We need a small, fast powered wrist that hangs from a machine frame and points a camera, glue nozzle or inspection head. The customers build assembly and inspection cells, and they're tired of swinging a whole robot arm just to look at a part from the side. It has to tilt the tool from straight down to 90 degrees in any direction, and go round and round at any tilt without winding up the tool's cables. Straight to 90 degrees should take half a second. Pointing should repeat within 0.1 degree. The tool weighs up to 1 kg, with its centre up to 65 mm off the mounting face, and counts as 0.025 kg m2 when swung. Plan on 200 wrists a year.

Hanging straight, it should fit in 370 mm wide, 320 deep and 225 high, and weigh under 6.5 kg. The frame is flat, so nothing may stand above the mounting face. It has four M6 screws coming down at 160 by 100 mm, two 6 mm dowels 160 apart and 20 mm in from the rear screws, and a 60 mm cable hole midway across, 45 mm behind the front screws. Tools use four M5 screws at 62 by 30 and two 4 mm pins 10 apart, 32 mm off centre. They need a 48 mm square opening, corners rounded to 6, for cables and hoses.

The cabinet gives 200 V AC for servos, and you have 150 W of motor power in total. All leads must unplug at the wrist. It works in a dry, guarded indoor cell with no washdown. If the power fails, the tool mustn't drop freely.

The designer's answer:

**Pointing through a hemisphere without moving the motors**

1. **All motors stay on the base.** A two-axis gimbal is simpler, but its second motor and reducer would ride along: about 0.6 kg on top of a 1 kg tool. Endless swivel would also need a slip ring. A hexapod of linear legs keeps its motors off the tool plate, but its legs fold against the plates well before 90 degrees. I choose three equal chains between a base plate and an end plate. The end plate tilts round without spinning, so tool cables run down the middle and don't wind up.

2. **Two centres, 137 mm apart.** Each chain is a base arm, a centre link and a tip arm. An arm's two pivots stand at 90 degrees and meet at its centre. The link's two pivots stand at 70 degrees. The linkage locks at 2 x (90 - 35) = 110 degrees of bend, 20 beyond the range. With 90 degrees between the link's pivots it would lock at exactly 90. A smaller angle lifts the arms toward the base plate, and at full bend an arm already rises 45 - 35 = 10 degrees above its hub.

3. **Three drives for two freedoms.** Two would set the pose, but their gear play would show at the tool. The third pulls against the others and takes it up. The controller must always move all three together.

**Torque at full bend**

4. **Load.** The tool's centre is 17.5 + 7.5 + 65 = 90 mm from the lower centre. At 90 degrees its lever is 68.5 x sin 45 + 90 = 138 mm, so 1 kg gives 1.36 N m. Swinging 90 degrees in 0.5 s needs 25 rad/s2, and 25 x 0.025 = 0.63 N m. A drive turns half as far as the tool bends, so one drive alone would carry 2 x 2.0 = 4.0 N m, before the linkage's own weight and inertia.

5. **Drive.** Three 50 W servo motors use the 150 W allowed. Through a 45:1 planetary reducer each gives 0.159 x 45 x 0.85 = 6 N m rated, and 10 N m at the reducer's peak. Speed is 3000 rpm / 45 = 400 deg/s. The half-second swing peaks at 180 deg/s on the drive.

**Pivots that carry moments in little room**

6. **Bearings.** Each of the twelve pivots has two angular contact bearings, back to back on a shoulder ground in the housing. An equally wide spacer between the inner rings sets the preload. Hub pivots use 7 x 19 x 6, link pivots 6 x 17 x 6. A link pivot sees an estimated 6.2 N m at peak; over 12.4 mm between load centres that is 500 N, against a rating of 930 N.

7. **Forked hubs, overhung links.** The hubs at the tip carry about twice the link pivot's moment, so two plates grip each hub pivot from both sides. At the link, one shaft in a steel bush is enough, which saves a plate: its nut keeps the joint shut up to about 10 N m (estimate), against 6.2.

8. **Arms in aluminium, housings in steel.** The six arms are 6061-T6, 15 x 12 mm, to keep moving mass down. Posts and links are C45, because only about 1.5 mm of wall is left round the pressed bearings.

**One owner for each drive axis**

9. **The post locates, the bracket only holds.** The shaft runs in the base post and centres in the reducer's recess. If post and bracket were both dowelled, they would fight. Only the post has dowels. The motor bracket has a 40.2 mm bore round the reducer's 40 mm pilot and is tightened last.

10. **Torque into the arm.** A 42CrMo4 drive plate joins the reducer flange to the arm. Three M4 screws at 6.2 kN hold by friction: 3 x 6.2 kN x 0.12 x 9 mm = 20 N m, twice the peak. If all 10 N m reached the section through the blade's bolt hole, it would see 10,000 / 54 mm3 = 185 MPa, against about 900 MPa yield and 400 MPa fatigue strength (handbook).

**Running past 90 degrees**

11. **Pockets and buffers.** The two rear links rise into 6 mm deep pockets in the base plate, run free to 94.5 degrees and then press rubber buffers. The front link rises beyond the plate's edge. In some directions a tip arm meets a reducer at 93 degrees, so the controller must taper the speed near 90.

**Leads and power loss**

12. **Six leads, six M12 connectors.** Four sit in a bar at the right edge, two in a bracket on the rear edge. The left motor's leads run along the front edge. Their last clip stands on a 20 mm standoff, which swings them round the rising front link.

13. **No holding brakes.** The servo drivers short the windings when power fails, so the tool should sink slowly, and friction may stop it short of hanging straight.

**Making 200 a year**

This volume doesn't carry casting or stamping tools.
- Base plate: C45 laser blank, ground, milled and drilled.
- Posts, motor brackets, centre links: C45, milled; bearing seats and shoulders ground.
- Arms, end plate: 6061-T6 laser blanks, milled and reamed.
- Fork plates: 42CrMo4 laser blanks with milled outlines. Drive plates: milled in one piece with their hubs.
- Shafts, bushes, spacers: 42CrMo4, turned; shaft journals and spacer faces ground.
- Grease shields: laser-cut 301 strip, in three thicknesses to make up bearing width.
- Socket bar laser-cut, socket bracket milled, both bare 6061-T6 so that they earth the connector shells.
- Bought: motors, reducers, bearings, connectors, clips, buffers, fasteners.

**Assembly and service**

1. Press dowels into the bare plates, and bushes and pins into the arms. Stick in the buffers.
2. Press the bearings into posts and links, with the spacers between.
3. Screw down the base posts.
4. Put each reducer into its bracket, with the screws only snug. Press shaft and dowel into each drive plate, and screw it to its reducer. Nothing is pressed into the reducer.
5. Put the outer shield on each reducer's shaft and slide the shaft through its post; add arm, inner shield, inner plate, spacer and hub nut. Then tighten bracket and reducer, and fit the motor.
6. Bolt the links to the base arms. Build the tip hub on the bench, offer it up, and close each chain with one sliding shaft.
7. Fit connectors and leads. Put rods through the 6 mm setting holes, store the origin and remove them.

A motor comes off without opening the linkage.

**Check against the brief**

- Bend 90 degrees in any direction, endless swivel: met as drawn, with 3 degrees spare in the tightest direction. The buffers act too late there, and the 16 mm of flex estimated below for peak torque is some 6 degrees, more than these 3. So braking near 90 must be limited to a lower torque, or the arms made stiffer.
- 90 degrees in 0.5 s: speed suffices, 180 of 400 deg/s. Torque with the linkage included, and the time with taper and settling, are to be worked out, then tested. The slim arms may flex about 16 mm at the load at peak torque (estimate), so hard moves need time to settle; if that breaks the half second, the arms must be made stiffer.
- Repeat within 0.1 degree: to be tested.
- 1 kg payload: not shown yet. The tool takes 4.0 of one drive's 6 N m rated, and the linkage's share must be added. At peak torque the tip bearings have a static safety of only about 1.1 (estimate), where handbooks ask for 1.5 or more under uncertain loads. A lower torque limit or larger bearings are needed, and the catalogue ratings must be confirmed before ordering.
- Size: met, 331 x 287 x 202 mm.
- Mass under 6.5 kg: met; about 5.6 kg with every screw and connector counted.
- Frame: met; screws at 160 x 100 mm, dowels 160 apart and the 60 mm hole lie as asked, and nothing stands above the face.
- Tool interface: screws, pins and opening met, but six screw heads stand 5 mm proud at about 46 mm radius, and tools must clear them. This is open: the heads must be sunk, or the buyer asked whether all tools clear them.
- 200 V, 150 W: met.
- Leads unplug at the wrist: met for all six motor leads; the base plate's earth conductor is held by a screw, so not for this one. A plug could be left open and take away the plate's own earth. Question to the buyer, to be answered before release: may this conductor stay screwed?
- Dry indoor cell: met by greased bearings with narrow-gap shields; the linkage is open and not for washdown.
- No free drop: to be tested with the chosen drivers. The work needs clearance for the sinking tool.

design.py (build123d, millimetres) builds the pieces and their assembly, and ends with product, the parts list, where each made piece names the folder of its shop programs. Its other words: bodies: what moves as one, the first standing still; joins: how the copies of a body hold; joints: a tree, each at 0 in the pose drawn; loops: pins that close a linkage; couples: gears, screws, belts and cables; cables: drawn only; order: each copy with the way it comes from, and how far; show: about six seconds of the product at work; stands: false if it is held, hung or bolted down; mounted: what a wall, door or bench holds; in_place: wound, tied or threaded where it sits; yearly: how many are made in a year; spec: the ratings, loads, sizes and flows of such a product; drives: what moves each axis; tools: tool points with their payload; unit: two parts of one bought reducer or screw; tolerances: datums, sizes and fits that matter, by piece. Part 1 of 2:

FILE: design.py
"""Parallel link wrist module: three servo-driven spherical chains point an end plate anywhere on a hemisphere."""

import math
from collections import namedtuple

from build123d import *


# Linkage. In a chain's frame x runs out along the hub pivot and y along the link pivot.
CHAINS = (90, 210, 330)  # directions of the three motors
REST = 35  # an arm's angle from its hub's plane; half the angle between a centre link's axes
SWING = 45  # an arm's travel each way: half the largest bend
CENTRES = 137  # between the two spherical centres
BASE_RISE, TIP_RISE = 27.5, 17.5  # from a plate to its pivots
BASE_T, END_T = 7.5, 7.5
Z_TOP = 202  # the mounting face
Z_BASE = Z_TOP - BASE_T
Z_A = Z_BASE - BASE_RISE
Z_B = Z_A - CENTRES
Z_TOOL = Z_B - TIP_RISE - END_T

# Screws: head diameter, head height, key; nuts: across flats, height; clearance holes and pitches
CAP = {2: (3.8, 2, 1.5), 3: (5.5, 3, 2.5), 4: (7, 4, 3), 5: (8.5, 5, 4)}
BUTTON_D, BUTTON_H, BUTTON_KEY = 7.6, 2.2, 2.5
NUT = {5: (8, 4.7), 6: (10, 5.2)}
FLANGE_NUT_D, FLANGE_NUT_H, FLANGE_NUT_RIM = 11.8, 5, 1  # DIN 6923 M5
CLEAR = {2: 2.4, 3: 3.4, 4: 4.5, 5: 5.5}
PITCH = {2: 0.4, 3: 0.5, 4: 0.7, 5: 0.8, 6: 1}
LEAD_IN, EDGE = 0.3, 0.3
DRILL_TIP = 140  # point angle of blind holes

# Pivots: two catalogue angular contact bearings of 25 degrees, back to back, one on each side of a shoulder in the housing
# The shoulder holds the outer rings both ways. It is ground with both seats in one holding, to its width within 0.005, and the spacer between the inner rings
# is ground to the same width within 0.002. The housing's own thickness plays no part. With what the nut and the press add, the preload is 0.05 to 0.4 kN.
BearingSet = namedtuple("BearingSet", "bore outside race shoulder spacer")  # race: over the inner ring; shoulder: its width; spacer: its diameter
# Size 707, static rating 1.1 kN, load centres 14 apart. At peak torque and full bend a tip pivot takes 12.8 N m, 0.99 kN a bearing: static safety 1.1,
# and 1.8 at rated torque. A base pivot shares its moment with the reducer's bearing, and takes 0.7 kN at most.
POST_SET = BearingSet(7, 19, 10.8, 2, 13)
# Size 706, static rating 0.93 kN, load centres 12.4 apart. A link pivot takes 6.2 N m, 0.51 kN a bearing: static safety 1.8.
LINK_SET = BearingSet(6, 17, 9.5, 1, 12)
PIVOT_D, PIVOT_W, BEARING_CORNER = POST_SET.bore, 6, 0.2
SEAT_PRESS = 0.01  # K6, a light press
JOURNAL_PLAY = 0.01  # g6, so that the inner rings slide under preload
SPACER_PLAY, SPACER_GAP = 0.1, 0.3  # in its bore; and round it, where the shoulder keeps it centred until the shaft is in
SHIELD_D = 15.5  # a washer on each side of a post's bearings, which keeps the grease in by a narrow gap to the outer ring
PLAIN_D, PLAIN_L = 10, 2.5
BEARING_W = 5  # the bearings in motor and reducer

# Arm
ARM_IN, ARM_W, ARM_T = 38, 15, 12
ARM_OUT = ARM_IN + ARM_W
ARM_START, ARM_KNEE, ARM_SLOPE = 17.5, 55.5, 30
ARM_NUT_FACE, ARM_LINK_FACE, ARM_OVER = 65, 79.5, 6
ARM_BEVEL, ARM_FILLET = 3, 3
# A flanged steel bush in the arm carries the link shaft's journal, and spreads the inner ring's thrust over 80 mm2 of aluminium
BUSH_D, BUSH_L, BUSH_PRESS, BUSH_FLANGE_D, BUSH_FLANGE_T = 8, 10, 0.03, 14, 1.5
BUSH_HOLE = BUSH_L + 1
BUSH_BORE = LINK_SET.bore + 0.02  # E7 as reamed; pressing the bush in closes it to a sliding fit
FORK_BOLT, FORK_PIN_D, FORK_PIN_STEP, FORK_PIN_L = 32.5, 4, 9, 20
FORK_PINS = (FORK_BOLT - FORK_PIN_STEP, FORK_BOLT + FORK_PIN_STEP)
FORK_T, FORK_END, FORK_EYE_R, FORK_CORNER = 2, 45, 7, 1
FORK_IN, FORK_OUT = ARM_IN - FORK_T, ARM_OUT + FORK_T
FORK_NECK = 21
# The drive plate tapers to the fork bolt, and its faces are ground and its outline milled: 165 MPa of bending at peak torque
DRIVE_T, DRIVE_EYE_R, DRIVE_NECK, DRIVE_BLEND = 2.5, 14, 30, 10
DRIVE_OUT = ARM_OUT + DRIVE_T
SHIELD_T = (ARM_W - 2 * PIVOT_W - POST_SET.shoulder) / 2
# A matched bearing is up to 0.1 under its width, so the shields are also shims. The outer one is picked to make up its bearing's width,
# and the inner one to bring the whole stack to the arm's width within half a step, which keeps the fork plates flat.
SHIELD_STEP = 0.05
SHIELD_GRADES = [SHIELD_T + k * SHIELD_STEP for k in range(3)]
ARM_W_BAND, FORK_HOLE_ZONE = 0.02, 0.015  # the arm's width, plus or minus; the position of a fork's pin holes

# Posts
POST_W, POST_HEAD, POST_BEVEL = 22, 11, 6.5
BASE_POST_T, TIP_POST_T = 10, 12
POST_MID = ARM_IN + ARM_W / 2
BASE_POST_IN, TIP_POST_IN = POST_MID - BASE_POST_T / 2, POST_MID - TIP_POST_T / 2
POST_SCREW, POST_DOWEL = 6, 3  # a tip post's, from the middle of the foot
BASE_POST_DOWEL = 7  # a base post has one screw in the middle, and a dowel to each side
DOWEL_D, DOWEL_L, DOWEL_HOLE = 3, 12, 6  # pressed through the bare plate down to a flat anvil, so that 4.5 stands out, and 5 from a drive plate's hub
PIN_PRESS = 0.02  # a dowel's tight hole is reamed this much under size, its other hole H7
BASE_TAP, TIP_TAP = 11, 7.5  # depth of the M5 holes

# Centre link
LINK_W, LINK_T, LINK_OVER, LINK_BEVEL = 20, 12, 10, 6
LINK_IN = ARM_LINK_FACE + BUSH_FLANGE_T
LINK_OUT = LINK_IN + LINK_T
LINK_MID = LINK_IN + PIVOT_W + LINK_SET.shoulder / 2
LINK_HEAD = 2 * LINK_MID - LINK_IN
LINK_BACK, LINK_BACK_BEVEL, LINK_THROAT_R = 56.5, 5.5, 10

# Shafts, from the face of the head that bears
LINK_DISC_D, LINK_DISC_T, LINK_DISC_GAP = 17, 1, 0.3
LINK_DISC_TOP = LINK_DISC_GAP + LINK_DISC_T
LINK_NUB_D, LINK_NUB_L, LINK_NUB_FLATS = 10, 4, 8
LINK_JOURNAL, LINK_SHAFT_L, LINK_THREAD = 24.5, 35.5, 8.5
# A hub shaft's journal passes right through the inner fork plate; the thread ends in a relief groove inside the plain spacer under the nut
JOURNAL_OVER, HUB_END_L = 0.3, 8.5  # from the inner plate's face
HUB_STEP, HUB_RELIEF_D, HUB_RELIEF_W = (PIVOT_D - 6) / 2, 4.6, 2 * PITCH[6]  # the journal's lead-in, and the groove before it
HUB_THREAD = HUB_END_L - JOURNAL_OVER - HUB_STEP - HUB_RELIEF_W
TIP_HEAD_FLATS, TIP_HEAD_D, TIP_HEAD_L, TIP_HEAD_BEVEL = 10, 11.3, 5, 0.7
DRIVE_HEAD_D, DRIVE_HEAD_L = 9.99, 2.5  # g6 for the reducer's 10 H7 recess
DRIVE_BORE, DRIVE_NECK_L, DRIVE_PRESS = 7.5, 6.5, 0.025  # the neck under that head is pressed into the drive plate's hub
CENTRE_D, CENTRE_DEPTH = 1.6, 1.4  # the 60 degree centre on which a shaft is turned and ground

# Reducer: two-stage planetary, 40 mm frame, flange output. Lengths from the output face.
OUTPUT_FACE, REDUCER_L = 60, 63.5
OUTPUT_D, OUTPUT_PCD, OUTPUT_TAP, OUTPUT_RECESS_D, OUTPUT_RECESS = 24, 18, 8, 10, 3
OUTPUT_SCREWS, OUTPUT_DOWEL = (90, 210, 330), 30  # directions from the arm
FRAME, FRAME_PCD, FRAME_BEVEL = 40, 46, 1.5
FRAME_HOLE = FRAME_PCD / 2 * math.sqrt(0.5)
PILOT_START, CASE_START, CASE_FLANGE_T, CASE_FLANGE, CASE_END = 3, 13.5, 6, 41, 30
SEAL_D, SEAL_T, ROLLER_D = 34, 3, 29
RING_D, SUN_1, SUN_2, GEAR_W = 28.8, 3.6, 7.2, 6  # pitch diameters, module 0.3
STAGE_2, STAGE_1, CARRIER_D, CARRIER_T, GEAR_GAP = 15.5, 23.7, 26, 1.8, 0.05
RATIO_1, RATIO_2 = 1 + RING_D / SUN_1, 1 + RING_D / SUN_2
INPUT_D, INPUT_BEARING_D, INPUT_RACE_D, INPUT_BEARING = 12, 21, 14.9, 31
HUB_D, HUB_START, HUB_END, HUB_SLIT, CLAMP_OFFSET, CLAMP_SEAT = 20, 37, 56, 1, 6.3, 3
ADAPTER_FOOT, ADAPTER_RING, ADAPTER_CORE, ADAPTER_RIB, ADAPTER_FLANGE_T, ADAPTER_BORE = 3, 9, 31, 8.5, 9, 23
ADAPTER_SCREW_R, ADAPTER_SCREW_ANGLE, ADAPTER_FLUTE = 16.8, 25, 6
ADAPTER_SCREWS = [rib + side * ADAPTER_SCREW_ANGLE for rib in range(0, 360, 90) for side in (-1, 1)]
ACCESS_AT, ACCESS_ANGLE, ACCESS_D, CLAMP_ANGLE = 48, 225, 7, 252
DRIVE_HUB_T = OUTPUT_FACE - ARM_OUT  # the drive plate's eye is a hub that lies on the output flange

# Servo motor: 40 mm frame, 50 W. Lengths from the flange face.
MOTOR_FACE = OUTPUT_FACE + REDUCER_L
MOTOR_L, MOTOR_FLANGE_T, MOTOR_BODY_L, MOTOR_FLUTE, MOTOR_BEVEL, MOTOR_WALL = 56.5, 5, 38, 7.6, 2.5, 1.5
MOTOR_SEAM, SEAM_W = 13, 0.5  # where the front shield meets the stator
MOTOR_PILOT_D, MOTOR_PILOT_L, MOTOR_SHAFT_D, MOTOR_SHAFT_L = 30, 2.5, 8, 25
MOTOR_SCREWS = [(FRAME_HOLE, FRAME_HOLE), (-FRAME_HOLE, -FRAME_HOLE)]
MOTOR_BEARING_D, MOTOR_RACE_D, MOTOR_BEARINGS = 16, 10.6, (0, 33)
STATOR_D, STATOR_BORE, STATOR_AT, STATOR_L, SLOTS, SLOT_D, COIL_HEAD, AIR_GAP = 35, 18, 11, 16, 9, 6, 4, 0.4
DISC_AT, DISC_D, BOARD_AT, BOARD_D, BOARD_T = 41, 24, 47, 33, 1.6
PLUG_W, PLUG_H, PLUG_NECK_D, PLUG_NECK_L = 13, 11, 9, 4
PLUG_SOCKET, PLUG_SOCKET_H, PLUG_TAP, PLUG_SEAT = 8, 3, 5, 9
TIE_AT, TIE_NOTCH = 17, 5  # the screws in the motor's other two corners
TIE_SCREWS = [(TIE_AT, -TIE_AT), (-TIE_AT, TIE_AT)]
PLUGS = ((7, 30), (-7, 48))  # power, encoder: across and along the motor

# Motor bracket. The dowelled base post alone locates a drive axis, and the drive shaft's head pilots the reducer.
# The bracket has no dowels, and it floats on its screws and round the reducer until both have settled on that axis.
BRACKET_T, BRACKET_W, BRACKET_HEAD, BRACKET_BEVEL = 10, 54, 23, 11
BRACKET_IN = OUTPUT_FACE + CASE_START - BRACKET_T
BRACKET_BORE = FRAME + 0.2
BRACKET_SCREW = 22

# Base plate
BASE_W, BASE_FRONT, BASE_REAR, BASE_CORNER, BASE_HOLE = 222, 62, 100, 15, 60
SETTING_D, SETTING_R, SETTING_ANGLE = 6, 42, 55  # holes for the rods that set the origin, in both plates
MOUNT_X = 80  # the mounting face is flat, and nothing stands above it
MOUNT_HOLES = [(s * MOUNT_X, y) for s in (-1, 1) for y in (-45, 55)]  # M6
MOUNT_DOWEL_D, MOUNT_DOWELS = 6, [(s * MOUNT_X, 35) for s in (-1, 1)]  # H7
COUNTERBORE = {3: (6, 3.2), 4: (7.5, 4.2), 5: (9, 5.1)}  # diameter, depth
# The two rear centre links rise into pockets. Past the 90 degrees of bend they run free for 4.5 degrees, and then press a rubber buffer for 3 more.
# The front link rises beyond the plate's edge, and meets nothing for 11 degrees.
POCKET_D, POCKET_DEPTH, POCKET_R, BUFFER_D, BUFFER_T = 24, 6, 85, 19, 4
EDGE_TAP, EDGE_DROP = 11, 4  # the M4 holes in the edges: their depth, and how far below the mounting face

# End plate
END_R, END_SIDE = 52, 36
WINDOW, WINDOW_R, NOTCH_R = 48, 6, 5.5
TOOL_HOLES = [(x, y) for x in (-31, 31) for y in (-15, 15)]  # M5
# A tool is located by the 4 H7 hole and slot, or by two of the 6 H7 setting holes once the origin is stored
TOOL_ROW, TOOL_PIN_D, TOOL_PIN_X, TOOL_SLOT_L, TOOL_BOLT_X = 32, 4, 5, 6, 12.5
TOOL_PIN, TOOL_SLOT = (-TOOL_PIN_X, TOOL_ROW), (TOOL_PIN_X, TOOL_ROW)
TOOL_BOLTS = [(s * TOOL_BOLT_X, TOOL_ROW) for s in (-1, 1)]  # clearance for M5
EDGE_NOTCH_R, EDGE_NOTCH_Y = 9, 44.5  # for the tool's cable

# The left motor's two leads run along the front edge, wrapped and clamped, and swing forward round the place where the front centre link rises
LEAD_D, LEAD_STEP, LEAD_BEND = 6, 6.4, 19
LOOM_Y, LOOM_Z = -76, Z_TOP - 5.5
LOOM_KNEE, LOOM_SWING = -16, 25  # further forward than a loose loom lies, to keep the 200 V lead out of the link's way
WRAP_START, WRAP_END, WRAP_WALL, WRAP_PITCH, WRAP_LEAN = -84, 73, 1, 12, 20
WRAP_W, WRAP_H = LEAD_STEP + LEAD_D + 2 * WRAP_WALL, LEAD_D + 2 * WRAP_WALL
CLAMPS_X, CLAMP_W, CLAMP_WALL, CLAMP_EAR, CLAMP_EAR_T = (-74, -24, 67), 6, 1.2, 9, 2
STANDOFF_M, STANDOFF_L, STANDOFF_STUD, STANDOFF_AF, STANDOFF_DEPTH = 4, 20, 8, 7, 8  # under the last clamp
STANDOFF_UNDERCUT = 1.5 * PITCH[STANDOFF_M]
CLAMPS_OUT = (0, 0, STANDOFF_L)
Z_EDGE = Z_TOP - EDGE_DROP
Z_UNDER = Z_BASE - LEAD_D / 2 - 0.5  # a lead that passes under the plate

# One M12 connector (IEC 61076-2) for each lead: four in a bar at the right edge, and the rear motor's two in a bracket on the rear edge
SOCKET_D, SOCKET_THREAD, SOCKET_HOLE, SOCKET_BACK, SOCKET_NOSE, SOCKET_PITCH = 16, 12, 12.4, 18, 17, 20
SOCKET_POLES, SOCKET_NUT = (4, 8), (15, 2.5)  # power, encoder
PANEL_X, PANEL_T, PANEL_L, PANEL_H, PANEL_LEG, PANEL_LEG_T, PANEL_FILLET = 60, 6, 50, 20, 30, 5, 4.5
PANEL_SCREWS, PANEL_SOCKETS = (15, 25), [19.5 + k * SOCKET_PITCH for k in range(2)]
BAR_X, BAR_Y, BAR_L, BAR_H, BAR_CORNER = 80, 0, 85, 21, 2
BAR_RISE, BAR_TOP_KNEE, BAR_LOW_KNEE = 7, 32, 42  # beyond the plate's edge the bar steps up at 45 degrees, level with the right motor's plugs
BAR_SCREWS, BAR_TAP, BAR_SOCKETS = (4.5, 25), 11, [(15 + k * SOCKET_PITCH, BAR_RISE * (k // 2) - BAR_H / 2) for k in range(4)]
EARTH_X, LUG_T, LUG_L, LUG_BARREL, LOCK_WASHER_T = 86, 1, 14, 5.6, 0.5

ON_FLOOR = (Align.CENTER, Align.CENTER, Align.MIN)


def polar(r, angle):
    return r * math.cos(math.radians(angle)), r * math.sin(math.radians(angle))


def turned(profile):
    """A solid of revolution about z from (radius, z) corners."""
    with BuildPart() as part:
        with BuildSketch(Plane.XZ):
            Polygon(*profile, align=None)
        revolve(axis=Axis.Z)
    return part.part


def ring(outer, bore, z0, z1):
    return turned([(bore / 2, z0), (outer / 2, z0), (outer / 2, z1), (bore / 2, z1)])


def blind_hole(d, depth, mouth=0.0):
    """A drilled hole from z = 0 down, with its point and a lead-in."""
    r = d / 2
    top = [(r + mouth, 0), (r, -mouth)] if mouth else [(r, 0)]
    return turned([(0, 0), *top, (r, -depth), (0, -depth - r / math.tan(math.radians(DRILL_TIP / 2)))])


def through_hole(d, depth):
    """A fitting hole from z = 0 down, with a lead-in at both ends."""
    r = d / 2
    return turned([(0, 0), (r + LEAD_IN, 0), (r, -LEAD_IN), (r, LEAD_IN - depth), (r + LEAD_IN, -depth), (0, -depth)])


def bearing_seat(bearings, thickness, middle):
    """The bore for a bearing set, up from z = 0: two seats, and between them the shoulder, whose middle lies at `middle`."""
    r, neck, low, high = (bearings.outside - SEAT_PRESS) / 2, bearings.spacer / 2 + SPACER_GAP, middle - bearings.shoulder / 2, middle + bearings.shoulder / 2
    return turned([(0, 0), (r + LEAD_IN, 0), (r, LEAD_IN), (r, low), (neck, low), (neck, high), (r, high), (r, thickness - LEAD_IN), (r + LEAD_IN, thickness), (0, thickness)])


def upright_outline(width, rise, head, bevel):
    """A post or bracket seen along its bore: the foot at +y, the head bevelled."""
    w = width / 2
    return [(w, rise), (-w, rise), (-w, bevel - head), (bevel - w, -head), (w - bevel, -head), (w, bevel - head)]


def base_post_holes():
    """Screws and dowels, as (radial, across) from the hub's centre."""
    return [(POST_MID, 0)], [(POST_MID, s * BASE_POST_DOWEL) for s in (-1, 1)]


def tip_post_holes():
    return [(POST_MID, s * POST_SCREW) for s in (-1, 1)], [(POST_MID + s * POST_DOWEL, 0) for s in (-1, 1)]


def bracket_holes():
    return [(BRACKET_IN + BRACKET_T / 2, s * BRACKET_SCREW) for s in (-1, 1)], []


def around(points, turn=0):
    """The (x, y) of a chain's points on a plate, for all three chains."""
    return [tuple(Vector(*p).rotate(Axis.Z, a + turn))[:2] for a in CHAINS for p in points]


BASE_SCREWS, BASE_DOWELS = (around(post + bracket) for post, bracket in zip(base_post_holes(), bracket_holes()))
END_SCREWS, END_DOWELS = (around(holes, 180) for holes in tip_post_holes())
SETTING_HOLES = [polar(SETTING_R, SETTING_ANGLE + 120 * k) for k in range(3)]
POCKETS = [polar(POCKET_R, a + 90) for a in CHAINS[::2]]
BAR_HOLES = [(BAR_X + x, BAR_Y + PANEL_T / 2) for x in BAR_SCREWS]
# M4 holes in the base plate's edges: place, and the way that the edge faces. Clamps, socket bracket, earth.
EDGE_HOLES = [((x + CLAMP_EAR, -BASE_FRONT, BASE_T - EDGE_DROP), (0, -1, 0)) for x in CLAMPS_X] + [
    ((x, BASE_REAR, BASE_T - EDGE_DROP), (0, 1, 0)) for x in (*(PANEL_X - s for s in PANEL_SCREWS), EARTH_X)]


def base_outline():
    w, c = BASE_W / 2, BASE_CORNER
    right = [(w - c, -BASE_FRONT), (w, c - BASE_FRONT), (w, BASE_REAR - c), (w - c, BASE_REAR)]
    return right + [(-x, y) for x, y in reversed(right)]


def make_base_plate():
    """Its underside, which carries the posts, is at z = 0."""
    dowel_hole, edge_hole = through_hole(DOWEL_D - PIN_PRESS, BASE_T), blind_hole(4, EDGE_TAP)
    pocket = turned([(0, 0), (POCKET_D / 2 + EDGE, 0), (POCKET_D / 2, EDGE), (POCKET_D / 2, POCKET_DEPTH), (0, POCKET_DEPTH)])
    with BuildPart() as plate:
        with BuildSketch():
            Polygon(*base_outline(), align=None)
            Circle(BASE_HOLE / 2, mode=Mode.SUBTRACT)
        extrude(amount=BASE_T)
        chamfer(plate.edges().group_by(Axis.Z)[0] + plate.edges().group_by(Axis.Z)[-1], EDGE)
        with Locations(Plane.XY.offset(BASE_T)):
            for d, holes in ((5, BASE_SCREWS), (3, BAR_HOLES)):
                with Locations(*holes):
                    CounterBoreHole(CLEAR[d] / 2, COUNTERBORE[d][0] / 2, COUNTERBORE[d][1])
            with Locations(*BASE_DOWELS):
                add(dowel_hole, mode=Mode.SUBTRACT)
            for d, holes in ((SETTING_D, SETTING_HOLES), (MOUNT_DOWEL_D, MOUNT_DOWELS), (6, MOUNT_HOLES)):
                with Locations(*holes):
                    Hole(d / 2)
        with Locations(*POCKETS):
            add(pocket, mode=Mode.SUBTRACT)
        with Locations(*(Plane(at, z_dir=way) for at, way in EDGE_HOLES)):
            add(edge_hole, mode=Mode.SUBTRACT)
    return plate.part


def end_sketch():
    with BuildSketch() as outline:
        Polygon(*around([(END_R, -END_SIDE / 2), (END_R, END_SIDE / 2)], 180), align=None)
        with Locations((0, EDGE_NOTCH_Y)):
            Circle(EDGE_NOTCH_R, mode=Mode.SUBTRACT)
    return outline.sketch


def tool_slot_sketch():
    with BuildSketch() as slot:
        with Locations(TOOL_SLOT):
            SlotOverall(TOOL_SLOT_L, TOOL_PIN_D)
    return slot.sketch


def window_sketch():
    """The opening for the tool and its cables, with three notches."""
    with BuildSketch() as window:
        RectangleRounded(WINDOW, WINDOW, WINDOW_R)
        with PolarLocations(WINDOW / 2, 3, 180, 270):
            Circle(NOTCH_R)
    return window.sketch


def make_end_plate():
    """The tool face is at z = 0."""
    outline, window, slot, dowel_hole = end_sketch(), window_sketch(), tool_slot_sketch(), through_hole(DOWEL_D - PIN_PRESS, END_T)
    with BuildPart() as plate:
        extrude(outline, amount=END_T)
        chamfer(plate.edges().group_by(Axis.Z)[0] + plate.edges().group_by(Axis.Z)[-1], EDGE)
        extrude(window, amount=END_T, mode=Mode.SUBTRACT)
        extrude(slot, amount=END_T, mode=Mode.SUBTRACT)
        with Locations(Plane.XY.offset(END_T)):
            for d, holes in ((CLEAR[5], END_SCREWS + TOOL_BOLTS), (SETTING_D, SETTING_HOLES), (5, TOOL_HOLES), (TOOL_PIN_D, [TOOL_PIN])):
                with Locations(*holes):
                    Hole(d / 2)
            with Locations(*END_DOWELS):
                add(dowel_hole, mode=Mode.SUBTRACT)
    return plate.part


def foot_holes(holes, inner_face):
    """A post's or bracket's plate holes in its own (x, z)."""
    return [(across, radial - inner_face) for radial, across in holes]


def upright(outline, thickness, rise, bore, holes, inner_face, tap_depth):
    """A post or bracket: its bore along z, its inner face at z = 0 and its foot at y = rise."""
    screws, dowels = (foot_holes(h, inner_face) for h in holes)
    drillings = [(blind_hole(5, tap_depth), p) for p in screws] + [(blind_hole(DOWEL_D, DOWEL_HOLE, LEAD_IN), p) for p in dowels]
    with BuildPart() as part:
        with BuildSketch():
            Polygon(*outline, align=None)
        extrude(amount=thickness)
        chamfer(part.edges().group_by(Axis.Z)[0] + part.edges().group_by(Axis.Z)[-1], EDGE)
        add(bore, mode=Mode.SUBTRACT)
        for hole, (x, z) in drillings:
            with Locations(Plane((x, rise, z), z_dir=(0, 1, 0))):
                add(hole, mode=Mode.SUBTRACT)
    return part.part


def post(thickness, rise, holes, tap_depth):
    outline = upright_outline(POST_W, rise, POST_HEAD, POST_BEVEL)
    return upright(outline, thickness, rise, bearing_seat(POST_SET, thickness, thickness / 2), holes, POST_MID - thickness / 2, tap_depth)


def make_base_post():
    return post(BASE_POST_T, BASE_RISE, base_post_holes(), BASE_TAP)


def make_tip_post():
    return post(TIP_POST_T, TIP_RISE, tip_post_holes(), TIP_TAP)


FRAME_HOLES = [(x * FRAME_HOLE, y * FRAME_HOLE) for x, y in ((1, 1), (-1, 1), (-1, -1), (1, -1))]


def make_motor_bracket():
    outline = upright_outline(BRACKET_W, BASE_RISE, BRACKET_HEAD, BRACKET_BEVEL)
    bore = Pos(0, 0, BRACKET_T) * through_hole(BRACKET_BORE, BRACKET_T)
    blank = upright(outline, BRACKET_T, BASE_RISE, bore, bracket_holes(), BRACKET_IN, BASE_TAP)
    with BuildPart() as bracket:
        add(blank)
        with Locations(*FRAME_HOLES):
            Hole(3 / 2)
    return bracket.part


def arm_outline():
    """Anticlockwise from the fork end; corners 6 and 7 are the hollow ones."""
    slope = math.tan(math.radians(ARM_SLOPE))
    inner_knee = ARM_KNEE - ARM_W * math.tan(math.radians((90 - ARM_SLOPE) / 2))
    return [(ARM_IN, ARM_START), (ARM_OUT, ARM_START), (ARM_OUT, ARM_KNEE), (ARM_OUT - (ARM_LINK_FACE - ARM_KNEE) / slope, ARM_LINK_FACE),
            (-ARM_OVER, ARM_LINK_FACE), (-ARM_OVER, ARM_NUT_FACE), (ARM_IN - (ARM_NUT_FACE - inner_knee) / slope, ARM_NUT_FACE), (ARM_IN, inner_knee)]


def bevels(a, b, size, thickness):
    """Two wedges that bevel both faces of a plate, centred on z = 0, along the line a to b; the metal lies to its left."""
    a, b = Vector(*a), Vector(*b)
    way = (b - a).normalized()
    with BuildPart() as wedges:
        with BuildSketch(Plane((a + b) / 2, x_dir=(-way.Y, way.X, 0), z_dir=way)):
            for side in (1, -1):
                Polygon(*[(-1, side * (thickness / 2 - size - 1)), (size + 1, side * (thickness / 2 + 1)), (-1, side * (thickness / 2 + 1))][::side], align=None)
        extrude(amount=(b - a).length / 2 + 3 * size, both=True)
    return wedges.part


def arm_sketch():
    corners = arm_outline()
    with BuildSketch() as outline:
        Polygon(*corners, align=None)
        fillet([outline.vertices().sort_by_distance(corners[k])[0] for k in (6, 7)], ARM_FILLET)
    return outline.sketch


def make_arm():
    """Serves as base arm and as tip arm. The origin is the spherical centre, where its two axes meet."""
    corners, outline = arm_outline(), arm_sketch()
    cuts = [bevels(corners[k], corners[k + 1], ARM_BEVEL, ARM_T) for k in (2, 4)]
    pin_hole = blind_hole(FORK_PIN_D - PIN_PRESS, ARM_W, LEAD_IN)
    bush_hole = blind_hole(BUSH_D, BUSH_HOLE, LEAD_IN)
    with BuildPart() as arm:
        extrude(outline, amount=ARM_T / 2, both=True)
        add(cuts, mode=Mode.SUBTRACT)
        with Locations(Plane.YZ.offset(ARM_OUT)):
            with Locations((FORK_BOLT, 0)):
                Hole(CLEAR[5] / 2, ARM_W)
            with Locations(*((y, 0) for y in FORK_PINS)):
                add(pin_hole, mode=Mode.SUBTRACT)
        with Locations(Plane.ZX.offset(ARM_LINK_FACE)):
            add(bush_hole, mode=Mode.SUBTRACT)
            Hole(CLEAR[5] / 2, ARM_LINK_FACE - ARM_NUT_FACE)
    return arm.part


def bush_profile():
    r, bore, rim = (BUSH_D + BUSH_PRESS) / 2, BUSH_BORE / 2, BUSH_FLANGE_D / 2
    return [(bore, -BUSH_L), (r - LEAD_IN, -BUSH_L), (r, LEAD_IN - BUSH_L), (r, 0), (rim, 0), (rim, BUSH_FLANGE_T), (bore + LEAD_IN, BUSH_FLANGE_T), (bore, BUSH_FLANGE_T - LEAD_IN)]


def make_arm_bush():
    """Its flange lies on the arm at z = 0, and shields the link's inner bearing"""
    return turned(bush_profile())


def fork_outline(eye_r, neck, blend):
    """A fork plate along +x: a round eye at the pivot that tapers to the arm's thickness at the neck."""
    half = ARM_T / 2
    touch = math.degrees(math.atan2(half, neck) + math.acos(eye_r / math.hypot(neck, half)))
    upper, lower = polar(eye_r, touch), polar(eye_r, -touch)
    with BuildSketch() as outline:
        with BuildLine():
            Polyline(lower, (neck, -half), (FORK_END, -half), (FORK_END, half), (neck, half), upper)
            ThreePointArc(upper, (-eye_r, 0), lower)
        make_face()
        fillet(outline.vertices().group_by(Axis.X)[-1], FORK_CORNER)
        if blend:
            fillet(outline.vertices().filter_by_position(Axis.X, neck - 0.1, neck + 0.1), blend)
    return outline.sketch


def arm_holes():
    """(diameter, place, reamed) of the holes that hold a plate to its arm."""
    return [(CLEAR[5], (FORK_BOLT, 0), False), *((FORK_PIN_D, (x, 0), True) for x in FORK_PINS)]


def fork_holes():
    return [(PIVOT_D, (0, 0), True), *arm_holes()]


OUTPUT_HOLES, OUTPUT_PIN = [polar(OUTPUT_PCD / 2, a) for a in OUTPUT_SCREWS], polar(OUTPUT_PCD / 2, OUTPUT_DOWEL)


def fork(outline, thickness, holes):
    with BuildPart() as plate:
        extrude(outline, amount=thickness, dir=(0, 0, 1))
        for d, place, reamed in holes:
            with Locations((*place, thickness)):
                if reamed:
                    CounterSinkHole(d / 2, d / 2 + LEAD_IN, counter_sink_angle=90)
                else:
                    Hole(d / 2)
    return plate.part


def make_fork_plate():
    return fork(fork_outline(FORK_EYE_R, FORK_NECK, 0), FORK_T, fork_holes())


def make_drive_plate():
    """Blade and hub in one. The heads of the output screws are sunk in the face that lies on the arm, at z = 0."""
    blade = fork(fork_outline(DRIVE_EYE_R, DRIVE_NECK, DRIVE_BLEND), DRIVE_T, arm_holes())
    with BuildPart() as plate:
        add(blade)
        with Locations((0, 0, DRIVE_T)):
            Cylinder(DRIVE_EYE_R, DRIVE_HUB_T - DRIVE_T, align=ON_FLOOR)
        for d, place in ((DRIVE_BORE, (0, 0)), (DOWEL_D - PIN_PRESS, OUTPUT_PIN)):
            with Locations((*place, DRIVE_HUB_T)):
                CounterSinkHole(d / 2, d / 2 + LEAD_IN, counter_sink_angle=90)
        with Locations(*(Plane(at, z_dir=(0, 0, -1)) for at in OUTPUT_HOLES)):
            CounterBoreHole(CLEAR[4] / 2, COUNTERBORE[4][0] / 2, COUNTERBORE[4][1])
    return plate.part


def link_point(along, across):
    """A point of the link's upper half, from its distance along the pivot's axis and across it."""
    (x, y), (dx, dy) = polar(along, -REST), polar(across, 90 - REST)
    return x + dx, y + dy + CENTRES / 2


def link_outline():
    """Anticlockwise from the throat; x is the distance from the line between the centres."""
    sin, cos = math.sin(math.radians(REST)), math.cos(math.radians(REST))
    upper = [link_point(LINK_OUT, LINK_OVER), link_point(LINK_IN, LINK_OVER), link_point(LINK_IN, (LINK_BACK - LINK_IN * cos) / sin)]
    return [((LINK_OUT - CENTRES / 2 * sin) / cos, 0), *upper, *((x, -y) for x, y in reversed(upper))]


def link_sketch():
    corners = link_outline()
    with BuildSketch() as outline:
        Polygon(*corners, align=None)
        fillet(outline.vertices().sort_by_distance(corners[0])[0], LINK_THROAT_R)
    return outline.sketch


def make_centre_link():
    """Both pivot axes lie in the xy plane; the origin is midway between the spherical centres."""
    corners, outline = link_outline(), link_sketch()
    cuts = [bevels(corners[k], corners[k + 1], size, LINK_W) for k, size in ((1, LINK_BEVEL), (3, LINK_BACK_BEVEL), (5, LINK_BEVEL))]
    seat, (x, y), (dx, dy) = bearing_seat(LINK_SET, LINK_T, LINK_MID - LINK_IN), link_point(LINK_IN, 0), polar(1, -REST)
    with BuildPart() as link:
        extrude(outline, amount=LINK_W / 2, both=True)
        add(cuts, mode=Mode.SUBTRACT)
        with Locations(*(Plane((x, s * y, 0), z_dir=(dx, s * dy, 0)) for s in (1, -1))):
            add(seat, mode=Mode.SUBTRACT)
    return link.part


def shaft_end(thread, length):
    """The threaded tip of a shaft that points to -z, with its centre."""
    bevel = 0.7 * PITCH[thread]
    return [(0, CENTRE_DEPTH - length), (CENTRE_D / 2, -length), (thread / 2 - bevel, -length), (thread / 2, bevel - length)]


def link_shaft_profile():
    r, boss, top = (LINK_SET.bore - JOURNAL_PLAY) / 2, LINK_SET.race / 2, LINK_DISC_TOP + LINK_NUB_L
    return [*shaft_end(5, LINK_SHAFT_L), (5 / 2, -LINK_JOURNAL - (LINK_SET.bore - 5) / 2), (r, -LINK_JOURNAL), (r, 0), (boss, 0), (boss, LINK_DISC_GAP),
            (LINK_DISC_D / 2, LINK_DISC_GAP), (LINK_DISC_D / 2, LINK_DISC_TOP), (LINK_NUB_D / 2, LINK_DISC_TOP), (LINK_NUB_D / 2, top - EDGE), (LINK_NUB_D / 2 - EDGE, top), (0, top)]


def make_link_shaft():
    """Its boss bears on the inner ring at z = 0, and its disc shields the bearing; the flats take a spanner."""
    blank = turned(link_shaft_profile())
    with BuildPart() as shaft:
        add(blank)
        with Locations(*((0, s * (LINK_NUB_FLATS + LINK_NUB_D) / 2, LINK_DISC_TOP) for s in (-1, 1))):
            Box(LINK_NUB_D, LINK_NUB_D, LINK_NUB_L, align=ON_FLOOR, mode=Mode.SUBTRACT)
    return shaft.part


def hub_shaft_length(outside):
    """Under the head, for a fork whose outer face lies at that radius."""
    return outside - FORK_IN + HUB_END_L


def hub_shaft_profile(outside, under_head, head_d, head_l, bevel):
    r, journal = (PIVOT_D - JOURNAL_PLAY) / 2, outside - FORK_IN + JOURNAL_OVER
    step, thread_end = -journal - HUB_STEP, -journal - HUB_STEP - HUB_RELIEF_W
    relief = [(6 / 2, thread_end), (HUB_RELIEF_D / 2, thread_end), (HUB_RELIEF_D / 2, step)]
    return [*shaft_end(6, hub_shaft_length(outside)), *relief, (6 / 2, step), (r, -journal), *under_head,
            (head_d / 2, head_l - bevel), (head_d / 2 - bevel, head_l), (0, head_l)]


def tip_shaft_profile():
    return hub_shaft_profile(FORK_OUT, [((PIVOT_D - JOURNAL_PLAY) / 2, 0), (TIP_HEAD_D / 2 - LEAD_IN, 0), (TIP_HEAD_D / 2, LEAD_IN)], TIP_HEAD_D, TIP_HEAD_L, TIP_HEAD_BEVEL)


def drive_shaft_profile():
    neck = (DRIVE_BORE + DRIVE_PRESS) / 2
    under_head = [((PIVOT_D - JOURNAL_PLAY) / 2, -DRIVE_NECK_L), (neck, 2 * LEAD_IN - DRIVE_NECK_L), (neck, 0), (DRIVE_HEAD_D / 2, 0)]
    return hub_shaft_profile(OUTPUT_FACE, under_head, DRIVE_HEAD_D, DRIVE_HEAD_L, LEAD_IN)


def make_tip_shaft():
    blank = turned(tip_shaft_profile())
    with BuildPart() as shaft:
        add(blank)
        with BuildSketch():
            Circle(TIP_HEAD_D)
            RegularPolygon(TIP_HEAD_FLATS / 2, 6, major_radius=False, mode=Mode.SUBTRACT)
        extrude(amount=TIP_HEAD_L, mode=Mode.SUBTRACT)
    return shaft.part


def make_drive_shaft():
    """Its neck is pressed into the drive plate, and its head centres both in the reducer's recess"""
    return turned(drive_shaft_profile())


def make_plain_spacer():
    """One lies under each hub nut"""
    return ring(PLAIN_D, PIVOT_D + SPACER_PLAY, 0, PLAIN_L)


def make_post_spacer():
    """Between the inner rings, as wide as the shoulder"""
    return ring(POST_SET.spacer, POST_SET.bore + SPACER_PLAY, 0, POST_SET.shoulder)


def make_link_spacer():
    return ring(LINK_SET.spacer, LINK_SET.bore + SPACER_PLAY, 0, LINK_SET.shoulder)


def make_grease_shield():
    """Clamped between an inner ring and the fork"""
    return ring(SHIELD_D, PIVOT_D + SPACER_PLAY, 0, SHIELD_T)


def bar_sketch():
    with BuildSketch() as outline:
        Polygon((0, 0), (0, -BAR_H), (BAR_LOW_KNEE, -BAR_H), (BAR_LOW_KNEE + BAR_RISE, BAR_RISE - BAR_H), (BAR_L, BAR_RISE - BAR_H), (BAR_L, BAR_RISE),
                (BAR_TOP_KNEE + BAR_RISE, BAR_RISE), (BAR_TOP_KNEE, 0), align=None)
        fillet(outline.vertices(), BAR_CORNER)
        with Locations(*BAR_SOCKETS):
            Circle(SOCKET_HOLE / 2, mode=Mode.SUBTRACT)
    return outline.sketch


def make_socket_bar():
    """Its edge at y = 0 is screwed under the base plate"""
    outline, hole = bar_sketch(), blind_hole(3, BAR_TAP)
    with BuildPart() as bar:
        extrude(outline, amount=PANEL_T)
        with Locations(*(Plane((x, 0, PANEL_T / 2), z_dir=(0, 1, 0)) for x in BAR_SCREWS)):
            add(hole, mode=Mode.SUBTRACT)
    return bar.part


def bracket_sketch():
    with BuildSketch() as section:
        Polygon((0, 0), (PANEL_L, 0), (PANEL_L, PANEL_T), (PANEL_LEG_T, PANEL_T), (PANEL_LEG_T, PANEL_LEG), (0, PANEL_LEG), align=None)
        fillet(section.vertices().sort_by_distance((PANEL_LEG_T, PANEL_T))[0], PANEL_FILLET)
    return section.sketch


def make_socket_bracket():
    """The leg lies on the base plate's edge at x = 0, the panel's outer face at y = 0, the top edge at z = 0"""
    section = bracket_sketch()
    with BuildPart() as bracket:
        extrude(section, amount=PANEL_H, dir=(0, 0, -1))
        with Locations(*(Plane((x, 0, -PANEL_H / 2), z_dir=(0, 1, 0)) for x in PANEL_SOCKETS)):
            Hole(SOCKET_HOLE / 2, PANEL_T)
        with Locations(*(Plane((0, y, -EDGE_DROP), z_dir=(1, 0, 0)) for y in PANEL_SCREWS)):
            Hole(CLEAR[4] / 2, PANEL_LEG_T)
    return bracket.part


# Bought: fasteners and bearings


def screw(d, length, head, key):
    blank = turned([(0, -length), (d / 2 - 0.1 * d, -length), (d / 2, 0.1 * d - length), (d / 2, 0), *head, (0, head[-1][1])])
    with BuildPart() as part:
        add(blank)
        with BuildSketch(Plane.XY.offset(head[-1][1])):
            RegularPolygon(key / 2, 6, major_radius=False)
        extrude(amount=-0.55 * head[-1][1], mode=Mode.SUBTRACT)
    return part.part


def make_cap_screw(d, length):
    across, high, key = CAP[d]
    return screw(d, length, [(across / 2, 0), (across / 2, 0.9 * high), (across / 2 - 0.1 * high, high)], key)


def make_button_screw(length):
    r = BUTTON_D / 2
    return screw(4, length, [(r, 0), (r, 0.15 * BUTTON_H), (0.8 * r, 0.65 * BUTTON_H), (0.45 * r, BUTTON_H)], BUTTON_KEY)


def nut(d, flats, high):
    r, bevel = flats / 2, 0.1 * flats
    blank = turned([(d / 2, 0), (r - 0.1, 0), (r + 2 * bevel, bevel), (r + 2 * bevel, high - bevel), (r - 0.1, high), (d / 2, high)])
    with BuildPart() as part:
        add(blank)
        with BuildSketch():
            RegularPolygon(r, 6, major_radius=False)
        extrude(amount=high, mode=Mode.INTERSECT)
    return part.part


def make_nut(d):
    return nut(d, *NUT[d])


def make_flange_nut():
    flats, r = NUT[5][0], FLANGE_NUT_D / 2
    flange, hexagon = turned([(5 / 2, 0), (r, 0), (r, FLANGE_NUT_RIM), (flats / 2 - 0.5, 2 * FLANGE_NUT_RIM), (5 / 2, 2 * FLANGE_NUT_RIM)]), nut(5, flats, FLANGE_NUT_H)
    with BuildPart() as part:
        add([flange, hexagon])
    return part.part


def make_standoff():
    """M4, male and female; it bears on z = 0, and its stud points to -z."""
    down = (Align.CENTER, Align.CENTER, Align.MAX)
    with BuildPart() as standoff:
        Cylinder(0.59 * STANDOFF_AF, STANDOFF_L, align=ON_FLOOR)
        chamfer(standoff.edges().filter_by(GeomType.CIRCLE), 0.08 * STANDOFF_AF)  # turned ends, which cut the hexagon's corners
        with BuildSketch():
            RegularPolygon(STANDOFF_AF / 2, 6, major_radius=False, rotation=30)
        extrude(amount=STANDOFF_L, mode=Mode.INTERSECT)
        with Locations((0, 0, STANDOFF_L)):
            Cylinder(STANDOFF_M / 2, STANDOFF_DEPTH, align=down, mode=Mode.SUBTRACT)
        Cylinder(STANDOFF_M / 2 - 0.65 * PITCH[STANDOFF_M], STANDOFF_UNDERCUT, align=down)
        with Locations((0, 0, -STANDOFF_UNDERCUT)):
            Cylinder(STANDOFF_M / 2, STANDOFF_STUD - STANDOFF_UNDERCUT, align=down)
        chamfer(standoff.edges().group_by(Axis.Z)[0], 0.6 * PITCH[STANDOFF_M])
    return standoff.part


def make_buffer():
    """Its adhesive face is at z = 0"""
    with BuildPart() as buffer:
        Cylinder(BUFFER_D / 2, BUFFER_T, align=ON_FLOOR)
        fillet(buffer.edges().sort_by(Axis.Z)[-1], 0.5)
    return buffer.part


def make_dowel(d, length):
    r, bevel = d / 2, d / 10
    return turned([(0, 0), (r - bevel, 0), (r, bevel), (r, length - bevel), (r - bevel, length), (0, length)])


def make_inner_ring(bore, race, width=BEARING_W):
    r, c = bore / 2, BEARING_CORNER
    return turned([(r + c, 0), (race / 2, 0), (race / 2, width), (r + c, width), (r, width - c), (r, c)])


def make_outer_ring(outside, race, width=BEARING_W):
    """One with its balls, cage and seals, which stand back from the faces"""
    r, rim, land, back, c = race / 2 + 0.05, outside / 2, outside / 2 - 1.2, 0.3, BEARING_CORNER
    return turned([(r, back), (land, back), (land, 0), (rim - c, 0), (rim, c), (rim, width - c), (rim - c, width), (land, width), (land, width - back), (r, width - back)])


# Bought: the reducer's parts, along z from its output face. Gears are drawn as their pitch cylinders, and planets as one with their carriers


def frame_sketch(size, flutes=(), bevel=FRAME_BEVEL):
    """The square of a 40 mm frame with bevelled corners, fluted where screws lie."""
    with BuildSketch() as square:
        Rectangle(size, size)
        chamfer(square.vertices(), bevel)
        for x, y in flutes:
            with Locations((x + math.copysign(MOTOR_FLUTE / 2, x), y + math.copysign(MOTOR_FLUTE / 2, y))):
                RectangleRounded(2 * MOTOR_FLUTE, 2 * MOTOR_FLUTE, MOTOR_FLUTE / 2, mode=Mode.SUBTRACT)
    return square.sketch


def make_reducer_case():
    """Flange and ring gear."""
    flange = Pos(0, 0, CASE_START) * frame_sketch(CASE_FLANGE)
    with BuildPart() as case:
        extrude(flange, amount=CASE_FLANGE_T)
        with Locations((0, 0, CASE_START)):
            Cylinder(FRAME / 2, CASE_END - CASE_START, align=ON_FLOOR)
        Hole(RING_D / 2 + GEAR_GAP)
        with Locations(*FRAME_HOLES):
            Hole(CLEAR[3] / 2)
        with Locations(*((*polar(ADAPTER_SCREW_R, a), CASE_END) for a in ADAPTER_SCREWS)):
            Hole(3 / 2, 7)
    return case.part


def make_reducer_outer_ring():
    """The crossed roller bearing's outer ring, which is also the pilot."""
    r, seat = FRAME / 2, PILOT_START + SEAL_T
    return turned([(SEAL_D / 2, PILOT_START), (r - 0.5, PILOT_START), (r, PILOT_START + 0.5), (r, CASE_START),
                   (ROLLER_D / 2 + GEAR_GAP, CASE_START), (ROLLER_D / 2 + GEAR_GAP, seat), (SEAL_D / 2, seat)])


def make_reducer_inner_ring():
    return ring(ROLLER_D, OUTPUT_D, PILOT_START + SEAL_T + 0.5, CASE_START - 0.5)


def make_reducer_seal():
    z0, z1, lip = PILOT_START, PILOT_START + SEAL_T, OUTPUT_D / 2 - 0.2
    return turned([(lip + 1, z0), (SEAL_D / 2, z0), (SEAL_D / 2, z1), (SEAL_D / 2 - 1, z1), (SEAL_D / 2 - 1, z0 + 1), (lip + 1.5, z0 + 1), (lip + 1, z1), (lip, z1 - 0.5), (lip, z1 - 1)])


def carrier(core, sun, z):
    """A planet carrier whose plate ends at z, with its three planets."""
    planet = (RING_D - sun) / 2
    with BuildPart() as part:
        add(core)
        with Locations((0, 0, z - CARRIER_T)):
            Cylinder(CARRIER_D / 2, CARRIER_T - 0.3, align=ON_FLOOR)
            with PolarLocations((sun + planet) / 2, 3):
                Cylinder(planet / 4, CARRIER_T + GEAR_W, align=ON_FLOOR)
        with Locations((0, 0, z)), PolarLocations((sun + planet) / 2, 3):
            Cylinder(planet / 2, GEAR_W - 0.3, align=ON_FLOOR)
    return part.part

def make_reducer_output():
    """Output flange and second-stage carrier."""
    r, recess = OUTPUT_D / 2, OUTPUT_RECESS_D / 2
    blank = carrier(turned([(0, OUTPUT_RECESS), (recess, OUTPUT_RECESS), (recess, LEAD_IN), (recess + LEAD_IN, 0), (r, 0), (r, STAGE_2 - 1), (0, STAGE_2 - 1)]), SUN_2, STAGE_2)
    with BuildPart() as output:
        add(blank)
        with Locations(*OUTPUT_HOLES):
            Hole(4 / 2, OUTPUT_TAP)
        with Locations(OUTPUT_PIN):
            Hole(DOWEL_D / 2, DOWEL_HOLE)  # H7, for the drive plate's dowel
    return output.part


def make_reducer_carrier():
    """First-stage carrier with the second sun."""
    r = SUN_2 / 2 - GEAR_GAP
    return carrier(turned([(0, STAGE_2 - 0.2), (r, STAGE_2 - 0.2), (r, STAGE_1 - 1), (0, STAGE_1 - 1)]), SUN_1, STAGE_1)


def make_reducer_input():
    """First sun and the slit hub that clamps the motor shaft; the clamp screw comes from +x."""
    r, bore = SUN_1 / 2 - GEAR_GAP, REDUCER_L - MOTOR_SHAFT_L - 0.5
    blank = turned([(0, STAGE_1), (r, STAGE_1), (r, CASE_END), (INPUT_D / 2, CASE_END), (INPUT_D / 2, INPUT_BEARING + BEARING_W),
                    (INPUT_RACE_D / 2, INPUT_BEARING + BEARING_W), (INPUT_RACE_D / 2, HUB_START), (HUB_D / 2, HUB_START), (HUB_D / 2, HUB_END),
                    (MOTOR_SHAFT_D / 2, HUB_END), (MOTOR_SHAFT_D / 2, bore), (0, bore)])
    with BuildPart() as hub:
        add(blank)
        with Locations((0, -HUB_D / 2, HUB_START + 4)):
            Box(HUB_SLIT, HUB_D, HUB_END, align=ON_FLOOR, mode=Mode.SUBTRACT)
        with Locations(Plane((0, -CLAMP_OFFSET, ACCESS_AT), z_dir=(1, 0, 0))):
            Hole(3 / 2, HUB_D)
            Cylinder(CLEAR[3] / 2, HUB_D, align=ON_FLOOR, mode=Mode.SUBTRACT)
            with Locations((0, 0, CLAMP_SEAT)):
                Cylinder(ADAPTER_FLUTE / 2, HUB_D, align=ON_FLOOR, mode=Mode.SUBTRACT)
    return hub.part


ACCESS = Plane((*polar(ADAPTER_CORE / 2, ACCESS_ANGLE), ACCESS_AT), z_dir=(*polar(1, ACCESS_ANGLE), 0))


def make_reducer_adapter():
    """The ribbed die casting between gear case and motor."""
    neck = REDUCER_L - ADAPTER_FLANGE_T
    flange = Pos(0, 0, neck) * frame_sketch(FRAME)
    seat, pilot = INPUT_BEARING + BEARING_W, REDUCER_L - MOTOR_PILOT_L - 0.5
    room = turned([(0, CASE_END), (INPUT_BEARING_D / 2 - 1, CASE_END), (INPUT_BEARING_D / 2 - 1, INPUT_BEARING), (INPUT_BEARING_D / 2, INPUT_BEARING),
                   (INPUT_BEARING_D / 2, seat), (ADAPTER_BORE / 2, seat), (ADAPTER_BORE / 2, pilot), (MOTOR_PILOT_D / 2 + 0.01, pilot), (MOTOR_PILOT_D / 2 + 0.01, REDUCER_L), (0, REDUCER_L)])
    with BuildPart() as adapter:
        with BuildSketch(Plane.XY.offset(CASE_END)):
            Rectangle(ADAPTER_CORE, ADAPTER_CORE, rotation=45)
            Rectangle(FRAME, ADAPTER_RIB)
            Rectangle(ADAPTER_RIB, FRAME)
            Circle(FRAME / 2 - 0.5, mode=Mode.INTERSECT)
        extrude(amount=neck - CASE_END)
        with Locations((0, 0, CASE_END)):
            Cylinder(FRAME / 2, ADAPTER_RING, align=ON_FLOOR)
        with BuildSketch(Plane.XY.offset(CASE_END + ADAPTER_FOOT)):
            for angle in ADAPTER_SCREWS:
                with Locations(Pos(*polar(ADAPTER_SCREW_R, angle)) * Rot(0, 0, 90 * round(angle / 90)) * Pos(ADAPTER_FLUTE / 2, 0)):
                    SlotOverall(2 * ADAPTER_FLUTE, ADAPTER_FLUTE)
        extrude(amount=neck, mode=Mode.SUBTRACT)
        with Locations(*(polar(ADAPTER_SCREW_R, a) for a in ADAPTER_SCREWS)):
            Hole(3 / 2)
        extrude(flange, amount=ADAPTER_FLANGE_T)
        with Locations(*FRAME_HOLES):
            Hole(4 / 2)
        add(room, mode=Mode.SUBTRACT)
        with Locations(ACCESS):
            Hole(ACCESS_D / 2, ADAPTER_CORE / 4)
    return adapter.part


def make_access_plug():
    blank = turned([(0, -3), (ACCESS_D / 2, -3), (ACCESS_D / 2, 0), (ACCESS_D / 2 + 0.7, 0), (ACCESS_D / 2 + 0.7, 1.2), (ACCESS_D / 2, 1.8), (0, 1.8)])
    with BuildPart() as plug:
        add(blank)
        with Locations((0, 0, 0.6)):
            Box(2 * ACCESS_D, 1, 2, align=ON_FLOOR, mode=Mode.SUBTRACT)
    return plug.part


# Bought: the servo motor's parts, along z from its flange face; the plugs are on +y


def plug_seat(k):
    return Plane((PLUGS[k][0], FRAME / 2, PLUGS[k][1]), x_dir=(0, 0, -1), z_dir=(0, 1, 0))


def tie_notches(z):
    with BuildPart() as notches:
        with BuildSketch(Plane.XY.offset(z)):
            with Locations(*((x + math.copysign(TIE_NOTCH / 2, x), y + math.copysign(TIE_NOTCH / 2, y)) for x, y in TIE_SCREWS)):
                RectangleRounded(2 * TIE_NOTCH, 2 * TIE_NOTCH, TIE_NOTCH / 2)
        extrude(amount=TIE_NOTCH)
    return notches.part


def make_motor_frame():
    flange, body, notches = frame_sketch(FRAME), frame_sketch(FRAME, MOTOR_SCREWS, MOTOR_BEVEL), tie_notches(MOTOR_FLANGE_T)
    seam = Pos(0, 0, MOTOR_SEAM) * (Rectangle(2 * FRAME, 2 * FRAME) - frame_sketch(FRAME - SEAM_W, MOTOR_SCREWS, MOTOR_BEVEL))
    front, rear, r = MOTOR_BEARINGS[0] + BEARING_W, MOTOR_BEARINGS[1], MOTOR_BEARING_D / 2
    room = turned([(0, -MOTOR_PILOT_L), (r - 1, -MOTOR_PILOT_L), (r - 1, 0), (r, 0), (r, front + 1), (STATOR_D / 2, front + 1), (STATOR_D / 2, rear - 1),
                   (r, rear - 1), (r, MOTOR_BODY_L), (0, MOTOR_BODY_L)])
    with BuildPart() as frame:
        extrude(flange, amount=MOTOR_FLANGE_T)
        extrude(body, amount=MOTOR_BODY_L)
        chamfer(frame.faces().sort_by(Axis.Z)[-1].edges(), EDGE)
        extrude(seam, amount=SEAM_W, mode=Mode.SUBTRACT)
        with Locations((0, 0, -MOTOR_PILOT_L)):
            Cylinder(MOTOR_PILOT_D / 2, MOTOR_PILOT_L, align=ON_FLOOR)
        with Locations(*MOTOR_SCREWS):
            Hole(CLEAR[4] / 2)
        with Locations(*((*p, MOTOR_FLANGE_T) for p in TIE_SCREWS)):
            Hole(2 / 2, MOTOR_FLANGE_T - 0.5)
        add(notches, mode=Mode.SUBTRACT)
        add(room, mode=Mode.SUBTRACT)
        with Locations(plug_seat(0)):
            Box(PLUG_SOCKET, PLUG_SOCKET, PLUG_SOCKET_H, align=ON_FLOOR)
        with Locations(plug_seat(0).offset(PLUG_SOCKET_H)):
            Hole(2 / 2, PLUG_TAP)
    return frame.part


def make_motor_stator():
    with BuildPart() as stator:
        with BuildSketch(Plane.XY.offset(STATOR_AT)):
            Circle(STATOR_D / 2)
            Circle(STATOR_BORE / 2, mode=Mode.SUBTRACT)
            with PolarLocations((STATOR_D + STATOR_BORE) / 4 - 0.5, SLOTS):
                Circle(SLOT_D / 2, mode=Mode.SUBTRACT)
        extrude(amount=STATOR_L)
    return stator.part


def make_motor_winding():
    heads = [ring(STATOR_D - 2, STATOR_BORE + 1, z, z + COIL_HEAD) for z in (STATOR_AT - COIL_HEAD, STATOR_AT + STATOR_L)]
    with BuildPart() as winding:
        with Locations((0, 0, STATOR_AT)), PolarLocations((STATOR_D + STATOR_BORE) / 4 - 0.5, SLOTS):
            Cylinder(SLOT_D / 2, STATOR_L, align=ON_FLOOR)
        add(heads)
    return winding.part


def make_motor_rotor():
    r, shoulder, magnet = MOTOR_SHAFT_D / 2, MOTOR_RACE_D / 2 - 0.3, STATOR_BORE / 2 - AIR_GAP
    front, rear, end = MOTOR_BEARINGS[0] + BEARING_W, MOTOR_BEARINGS[1], DISC_AT + 4
    return turned([(0, -MOTOR_SHAFT_L), (r - 0.5, -MOTOR_SHAFT_L), (r, 0.5 - MOTOR_SHAFT_L), (r, front), (shoulder, front), (shoulder, STATOR_AT), (magnet, STATOR_AT),
                   (magnet, STATOR_AT + STATOR_L), (shoulder, STATOR_AT + STATOR_L), (shoulder, rear), (r, rear), (r, end), (0, end)])


def make_encoder_disc():
    r, top = MOTOR_SHAFT_D / 2, DISC_AT + 4
    return turned([(r, DISC_AT), (r + 2, DISC_AT), (r + 2, top - 1), (DISC_D / 2, top - 1), (DISC_D / 2, top), (r, top)])


def make_encoder_board():
    """On three pillars, with its sensor over the disc and its processor behind."""
    with BuildPart() as board:
        with Locations((0, 0, BOARD_AT)):
            Cylinder(BOARD_D / 2, BOARD_T, align=ON_FLOOR)
            Box(10, 10, BOARD_T + 1.4, align=ON_FLOOR)
            with Locations((DISC_D / 2 - 3, 0, -1.2)):
                Box(5, 6, 1.2, align=ON_FLOOR)
        with Locations((0, 0, MOTOR_BODY_L)), PolarLocations(BOARD_D / 2 - 2, 3, 30):
            Cylinder(1.5, BOARD_AT - MOTOR_BODY_L, align=ON_FLOOR)
    return board.part


def make_encoder_cover():
    outline, notches = Pos(0, 0, MOTOR_BODY_L) * frame_sketch(FRAME, MOTOR_SCREWS, MOTOR_BEVEL), tie_notches(MOTOR_L - TIE_NOTCH)
    with BuildPart() as cover:
        extrude(outline, amount=MOTOR_L - MOTOR_BODY_L)
        chamfer(cover.faces().sort_by(Axis.Z)[-1].edges(), 0.8)
        with Locations((0, 0, MOTOR_BODY_L)):
            Cylinder(STATOR_D / 2, MOTOR_L - MOTOR_BODY_L - MOTOR_WALL, align=ON_FLOOR, mode=Mode.SUBTRACT)
        with Locations(*((*p, MOTOR_L - TIE_NOTCH) for p in TIE_SCREWS)):
            Hole(2 / 2, MOTOR_FLANGE_T - 0.5)
        add(notches, mode=Mode.SUBTRACT)
        with Locations(plug_seat(1)):
            Box(PLUG_SOCKET, PLUG_SOCKET, PLUG_SOCKET_H, align=ON_FLOOR)
        with Locations(plug_seat(1).offset(PLUG_SOCKET_H)):
            Hole(2 / 2, PLUG_TAP)
    return cover.part


def make_motor_plug():
    """An angled plug that is fitted in steps of 90 degrees; its lead leaves along +x."""
    with BuildPart() as plug:
        Box(PLUG_W, PLUG_W, PLUG_H, align=ON_FLOOR)
        fillet(plug.edges().filter_by_position(Axis.Z, 1, PLUG_H), 2)
        with Locations(Plane.YZ * Pos(0, PLUG_H / 2)):
            Cylinder(PLUG_NECK_D / 2, PLUG_W / 2 + PLUG_NECK_L, align=ON_FLOOR)
        Box(PLUG_SOCKET + 0.1, PLUG_SOCKET + 0.1, PLUG_SOCKET_H, align=ON_FLOOR, mode=Mode.SUBTRACT)
        with Locations((0, 0, PLUG_H)):
            CounterBoreHole(CLEAR[2] / 2, CAP[2][0] / 2 + 0.3, PLUG_H - PLUG_SEAT)
    return plug.part


# Bought: wiring parts


def make_socket(poles):
    """An M12 bulkhead connector with pins: the back shell, moulded onto one lead, lies at -z, and the keyed nose passes the panel"""
    r, thread, floor = SOCKET_D / 2, SOCKET_THREAD / 2, SOCKET_NOSE - 8
    blank = turned([(0, -SOCKET_BACK), (LEAD_D / 2 + 1.5, -SOCKET_BACK), (r - 1.5, 6 - SOCKET_BACK), (r - 1.5, -4), (r, -4), (r, 0), (thread, 0), (thread, SOCKET_NOSE),
                    (thread - 1, SOCKET_NOSE), (thread - 1, floor), (0, floor)])
    with BuildPart() as socket:
        add(blank)
        with Locations((0, 0, floor)):
            with PolarLocations(thread - 3.2, poles, 180 / poles):
                Cylinder(0.5, 6, align=ON_FLOOR)
            with Locations((0, thread - 1)):
                Box(1.5, 1, SOCKET_NOSE - floor, align=ON_FLOOR)
    return socket.part


def make_socket_nut():
    return nut(SOCKET_THREAD, *SOCKET_NUT)
